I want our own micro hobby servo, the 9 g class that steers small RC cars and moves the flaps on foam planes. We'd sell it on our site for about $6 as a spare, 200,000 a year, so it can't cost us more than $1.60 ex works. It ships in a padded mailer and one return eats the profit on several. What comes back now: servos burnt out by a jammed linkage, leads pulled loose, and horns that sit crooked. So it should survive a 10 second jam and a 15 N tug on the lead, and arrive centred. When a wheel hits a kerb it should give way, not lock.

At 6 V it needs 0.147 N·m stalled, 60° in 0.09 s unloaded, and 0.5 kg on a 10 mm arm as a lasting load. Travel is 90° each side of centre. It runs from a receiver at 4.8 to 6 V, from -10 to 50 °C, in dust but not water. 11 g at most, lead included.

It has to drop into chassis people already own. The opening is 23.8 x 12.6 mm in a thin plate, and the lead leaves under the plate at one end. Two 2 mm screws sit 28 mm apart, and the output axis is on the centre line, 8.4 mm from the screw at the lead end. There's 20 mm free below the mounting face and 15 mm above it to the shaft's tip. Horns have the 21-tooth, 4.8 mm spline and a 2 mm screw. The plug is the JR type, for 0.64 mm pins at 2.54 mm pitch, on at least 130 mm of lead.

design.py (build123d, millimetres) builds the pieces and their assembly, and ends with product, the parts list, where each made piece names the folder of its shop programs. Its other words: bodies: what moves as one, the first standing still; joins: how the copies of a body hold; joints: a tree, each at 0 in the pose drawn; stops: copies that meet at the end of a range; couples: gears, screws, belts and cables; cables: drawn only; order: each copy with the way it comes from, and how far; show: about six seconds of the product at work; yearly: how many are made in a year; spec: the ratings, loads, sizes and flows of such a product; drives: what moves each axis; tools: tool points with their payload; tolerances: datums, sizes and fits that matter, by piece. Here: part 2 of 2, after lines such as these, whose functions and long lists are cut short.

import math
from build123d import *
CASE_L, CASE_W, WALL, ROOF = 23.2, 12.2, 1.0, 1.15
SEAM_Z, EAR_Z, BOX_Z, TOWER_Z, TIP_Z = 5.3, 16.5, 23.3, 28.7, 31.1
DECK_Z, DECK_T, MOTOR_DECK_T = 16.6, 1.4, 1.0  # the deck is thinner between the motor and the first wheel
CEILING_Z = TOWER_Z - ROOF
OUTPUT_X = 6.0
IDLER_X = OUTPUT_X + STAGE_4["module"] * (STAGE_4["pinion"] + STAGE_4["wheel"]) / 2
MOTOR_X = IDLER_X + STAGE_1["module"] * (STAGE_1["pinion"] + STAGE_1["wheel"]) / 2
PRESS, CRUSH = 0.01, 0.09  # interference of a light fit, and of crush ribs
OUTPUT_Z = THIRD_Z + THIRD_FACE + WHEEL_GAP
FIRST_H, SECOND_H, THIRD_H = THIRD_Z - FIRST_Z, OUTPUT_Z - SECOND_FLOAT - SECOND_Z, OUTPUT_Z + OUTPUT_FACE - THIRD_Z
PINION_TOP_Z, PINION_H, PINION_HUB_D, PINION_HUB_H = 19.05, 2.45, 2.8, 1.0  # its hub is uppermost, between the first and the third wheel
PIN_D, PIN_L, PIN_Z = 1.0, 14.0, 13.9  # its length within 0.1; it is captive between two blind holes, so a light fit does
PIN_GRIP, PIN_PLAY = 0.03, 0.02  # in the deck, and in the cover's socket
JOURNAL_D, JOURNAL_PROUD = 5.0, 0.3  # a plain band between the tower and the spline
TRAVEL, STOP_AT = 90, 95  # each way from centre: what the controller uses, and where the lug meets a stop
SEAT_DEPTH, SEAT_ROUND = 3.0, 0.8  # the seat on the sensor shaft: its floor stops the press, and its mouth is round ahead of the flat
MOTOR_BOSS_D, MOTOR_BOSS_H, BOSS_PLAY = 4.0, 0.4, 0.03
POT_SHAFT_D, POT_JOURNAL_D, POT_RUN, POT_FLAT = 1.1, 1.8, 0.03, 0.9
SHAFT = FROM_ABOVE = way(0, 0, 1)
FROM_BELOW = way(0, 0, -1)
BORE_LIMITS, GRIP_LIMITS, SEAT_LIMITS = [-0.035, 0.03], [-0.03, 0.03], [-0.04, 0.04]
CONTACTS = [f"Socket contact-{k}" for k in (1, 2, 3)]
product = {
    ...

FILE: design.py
    "order": [
        {"put": ["Middle case-1"]},
        {"put": ["Idler pin-1"], "from": FROM_ABOVE, "travel": 6},
        {"put": ["Potentiometer-1", "Sensor shaft-1"], "from": FROM_BELOW, "travel": 24},  # until the hooks click, then back onto their barbs
        {"put": ["Motor stator-1", "Motor rotor-1"], "from": FROM_BELOW, "travel": 18},
        {"put": ["First gear-1"], "from": FROM_ABOVE, "travel": 12},
        {"put": ["Motor pinion-1"], "from": FROM_ABOVE, "travel": 4},  # pressed flush with the shaft's end, with an anvil under its other end
        {"put": ["Second gear-1"], "from": FROM_ABOVE, "travel": 11},
        {"put": ["Third gear-1"], "from": FROM_ABOVE, "travel": 10},
        {"put": ["Output gear-1"], "from": FROM_ABOVE, "travel": 8},  # pressed home, with an anvil under the sensor shaft's rear end
        {"put": ["Top cover-1"], "from": FROM_ABOVE, "travel": 16},
        {"put": ["Control board-1"], "from": FROM_BELOW, "travel": 6},
        {"put": ["Bottom cover-1"], "from": FROM_BELOW, "travel": 8},
        {"put": [f"Case screw-{k}" for k in (1, 2, 3, 4)], "from": FROM_BELOW, "travel": 23},
        {"put": ["Plug housing-1", *CONTACTS], "from": [0, 0, 1], "travel": 15},
    ],
    "show": [
        {"move": {"output": 45}, "seconds": 0.8},
        {"move": {"output": -45}, "seconds": 1.1},
        {"move": {"output": TRAVEL}, "seconds": 1.4},
        {"move": {"output": -TRAVEL}, "seconds": 1.7},
        {"move": {"output": 0}, "seconds": 1.0},
    ],
    # Bores that set the meshes or grip a shaft are held closer than the rest of their mouldings.
    "tolerances": {
        "Motor pinion": {"features": [{"at": [0, 0, z], "size": GRIP_LIMITS} for z in (PINION_HUB_H / 2, (PINION_HUB_H + PINION_H) / 2)]},
        "First gear": {"features": [{"at": [0, 0, FIRST_H / 2], "size": BORE_LIMITS}]},
        "Second gear": {"features": [{"at": [0, 0, SECOND_H / 2], "size": BORE_LIMITS}]},
        "Third gear": {"features": [{"at": [0, 0, THIRD_H / 2], "size": BORE_LIMITS}]},
        "Output gear": {"features": [{"at": [(POT_SHAFT_D - PRESS) / 2, 0, SEAT_ROUND / 2], "size": BORE_LIMITS},
                                     {"at": [JOURNAL_D / 2, 0, TOWER_Z - ROOF / 3 - OUTPUT_Z], "size": SEAT_LIMITS}]},
        "Middle case": {"features": [{"at": [x, 0, DECK_Z - MOTOR_DECK_T / 2], "size": SEAT_LIMITS} for x in (OUTPUT_X, MOTOR_X + (MOTOR_BOSS_D + BOSS_PLAY) / 2)]},
        "Top cover": {"features": [{"at": [IDLER_X + (PIN_D + PIN_PLAY) / 2, 0, CEILING_Z], "size": BORE_LIMITS},
                                   {"at": [OUTPUT_X, 0, TOWER_Z - ROOF / 3], "size": SEAT_LIMITS}]},
    },
    "spec": {"grams": 9, "volts": 6, "celsius": [-10, 50], "loads": [{"joint": "output", "newton_metres": 0.147}]},
}
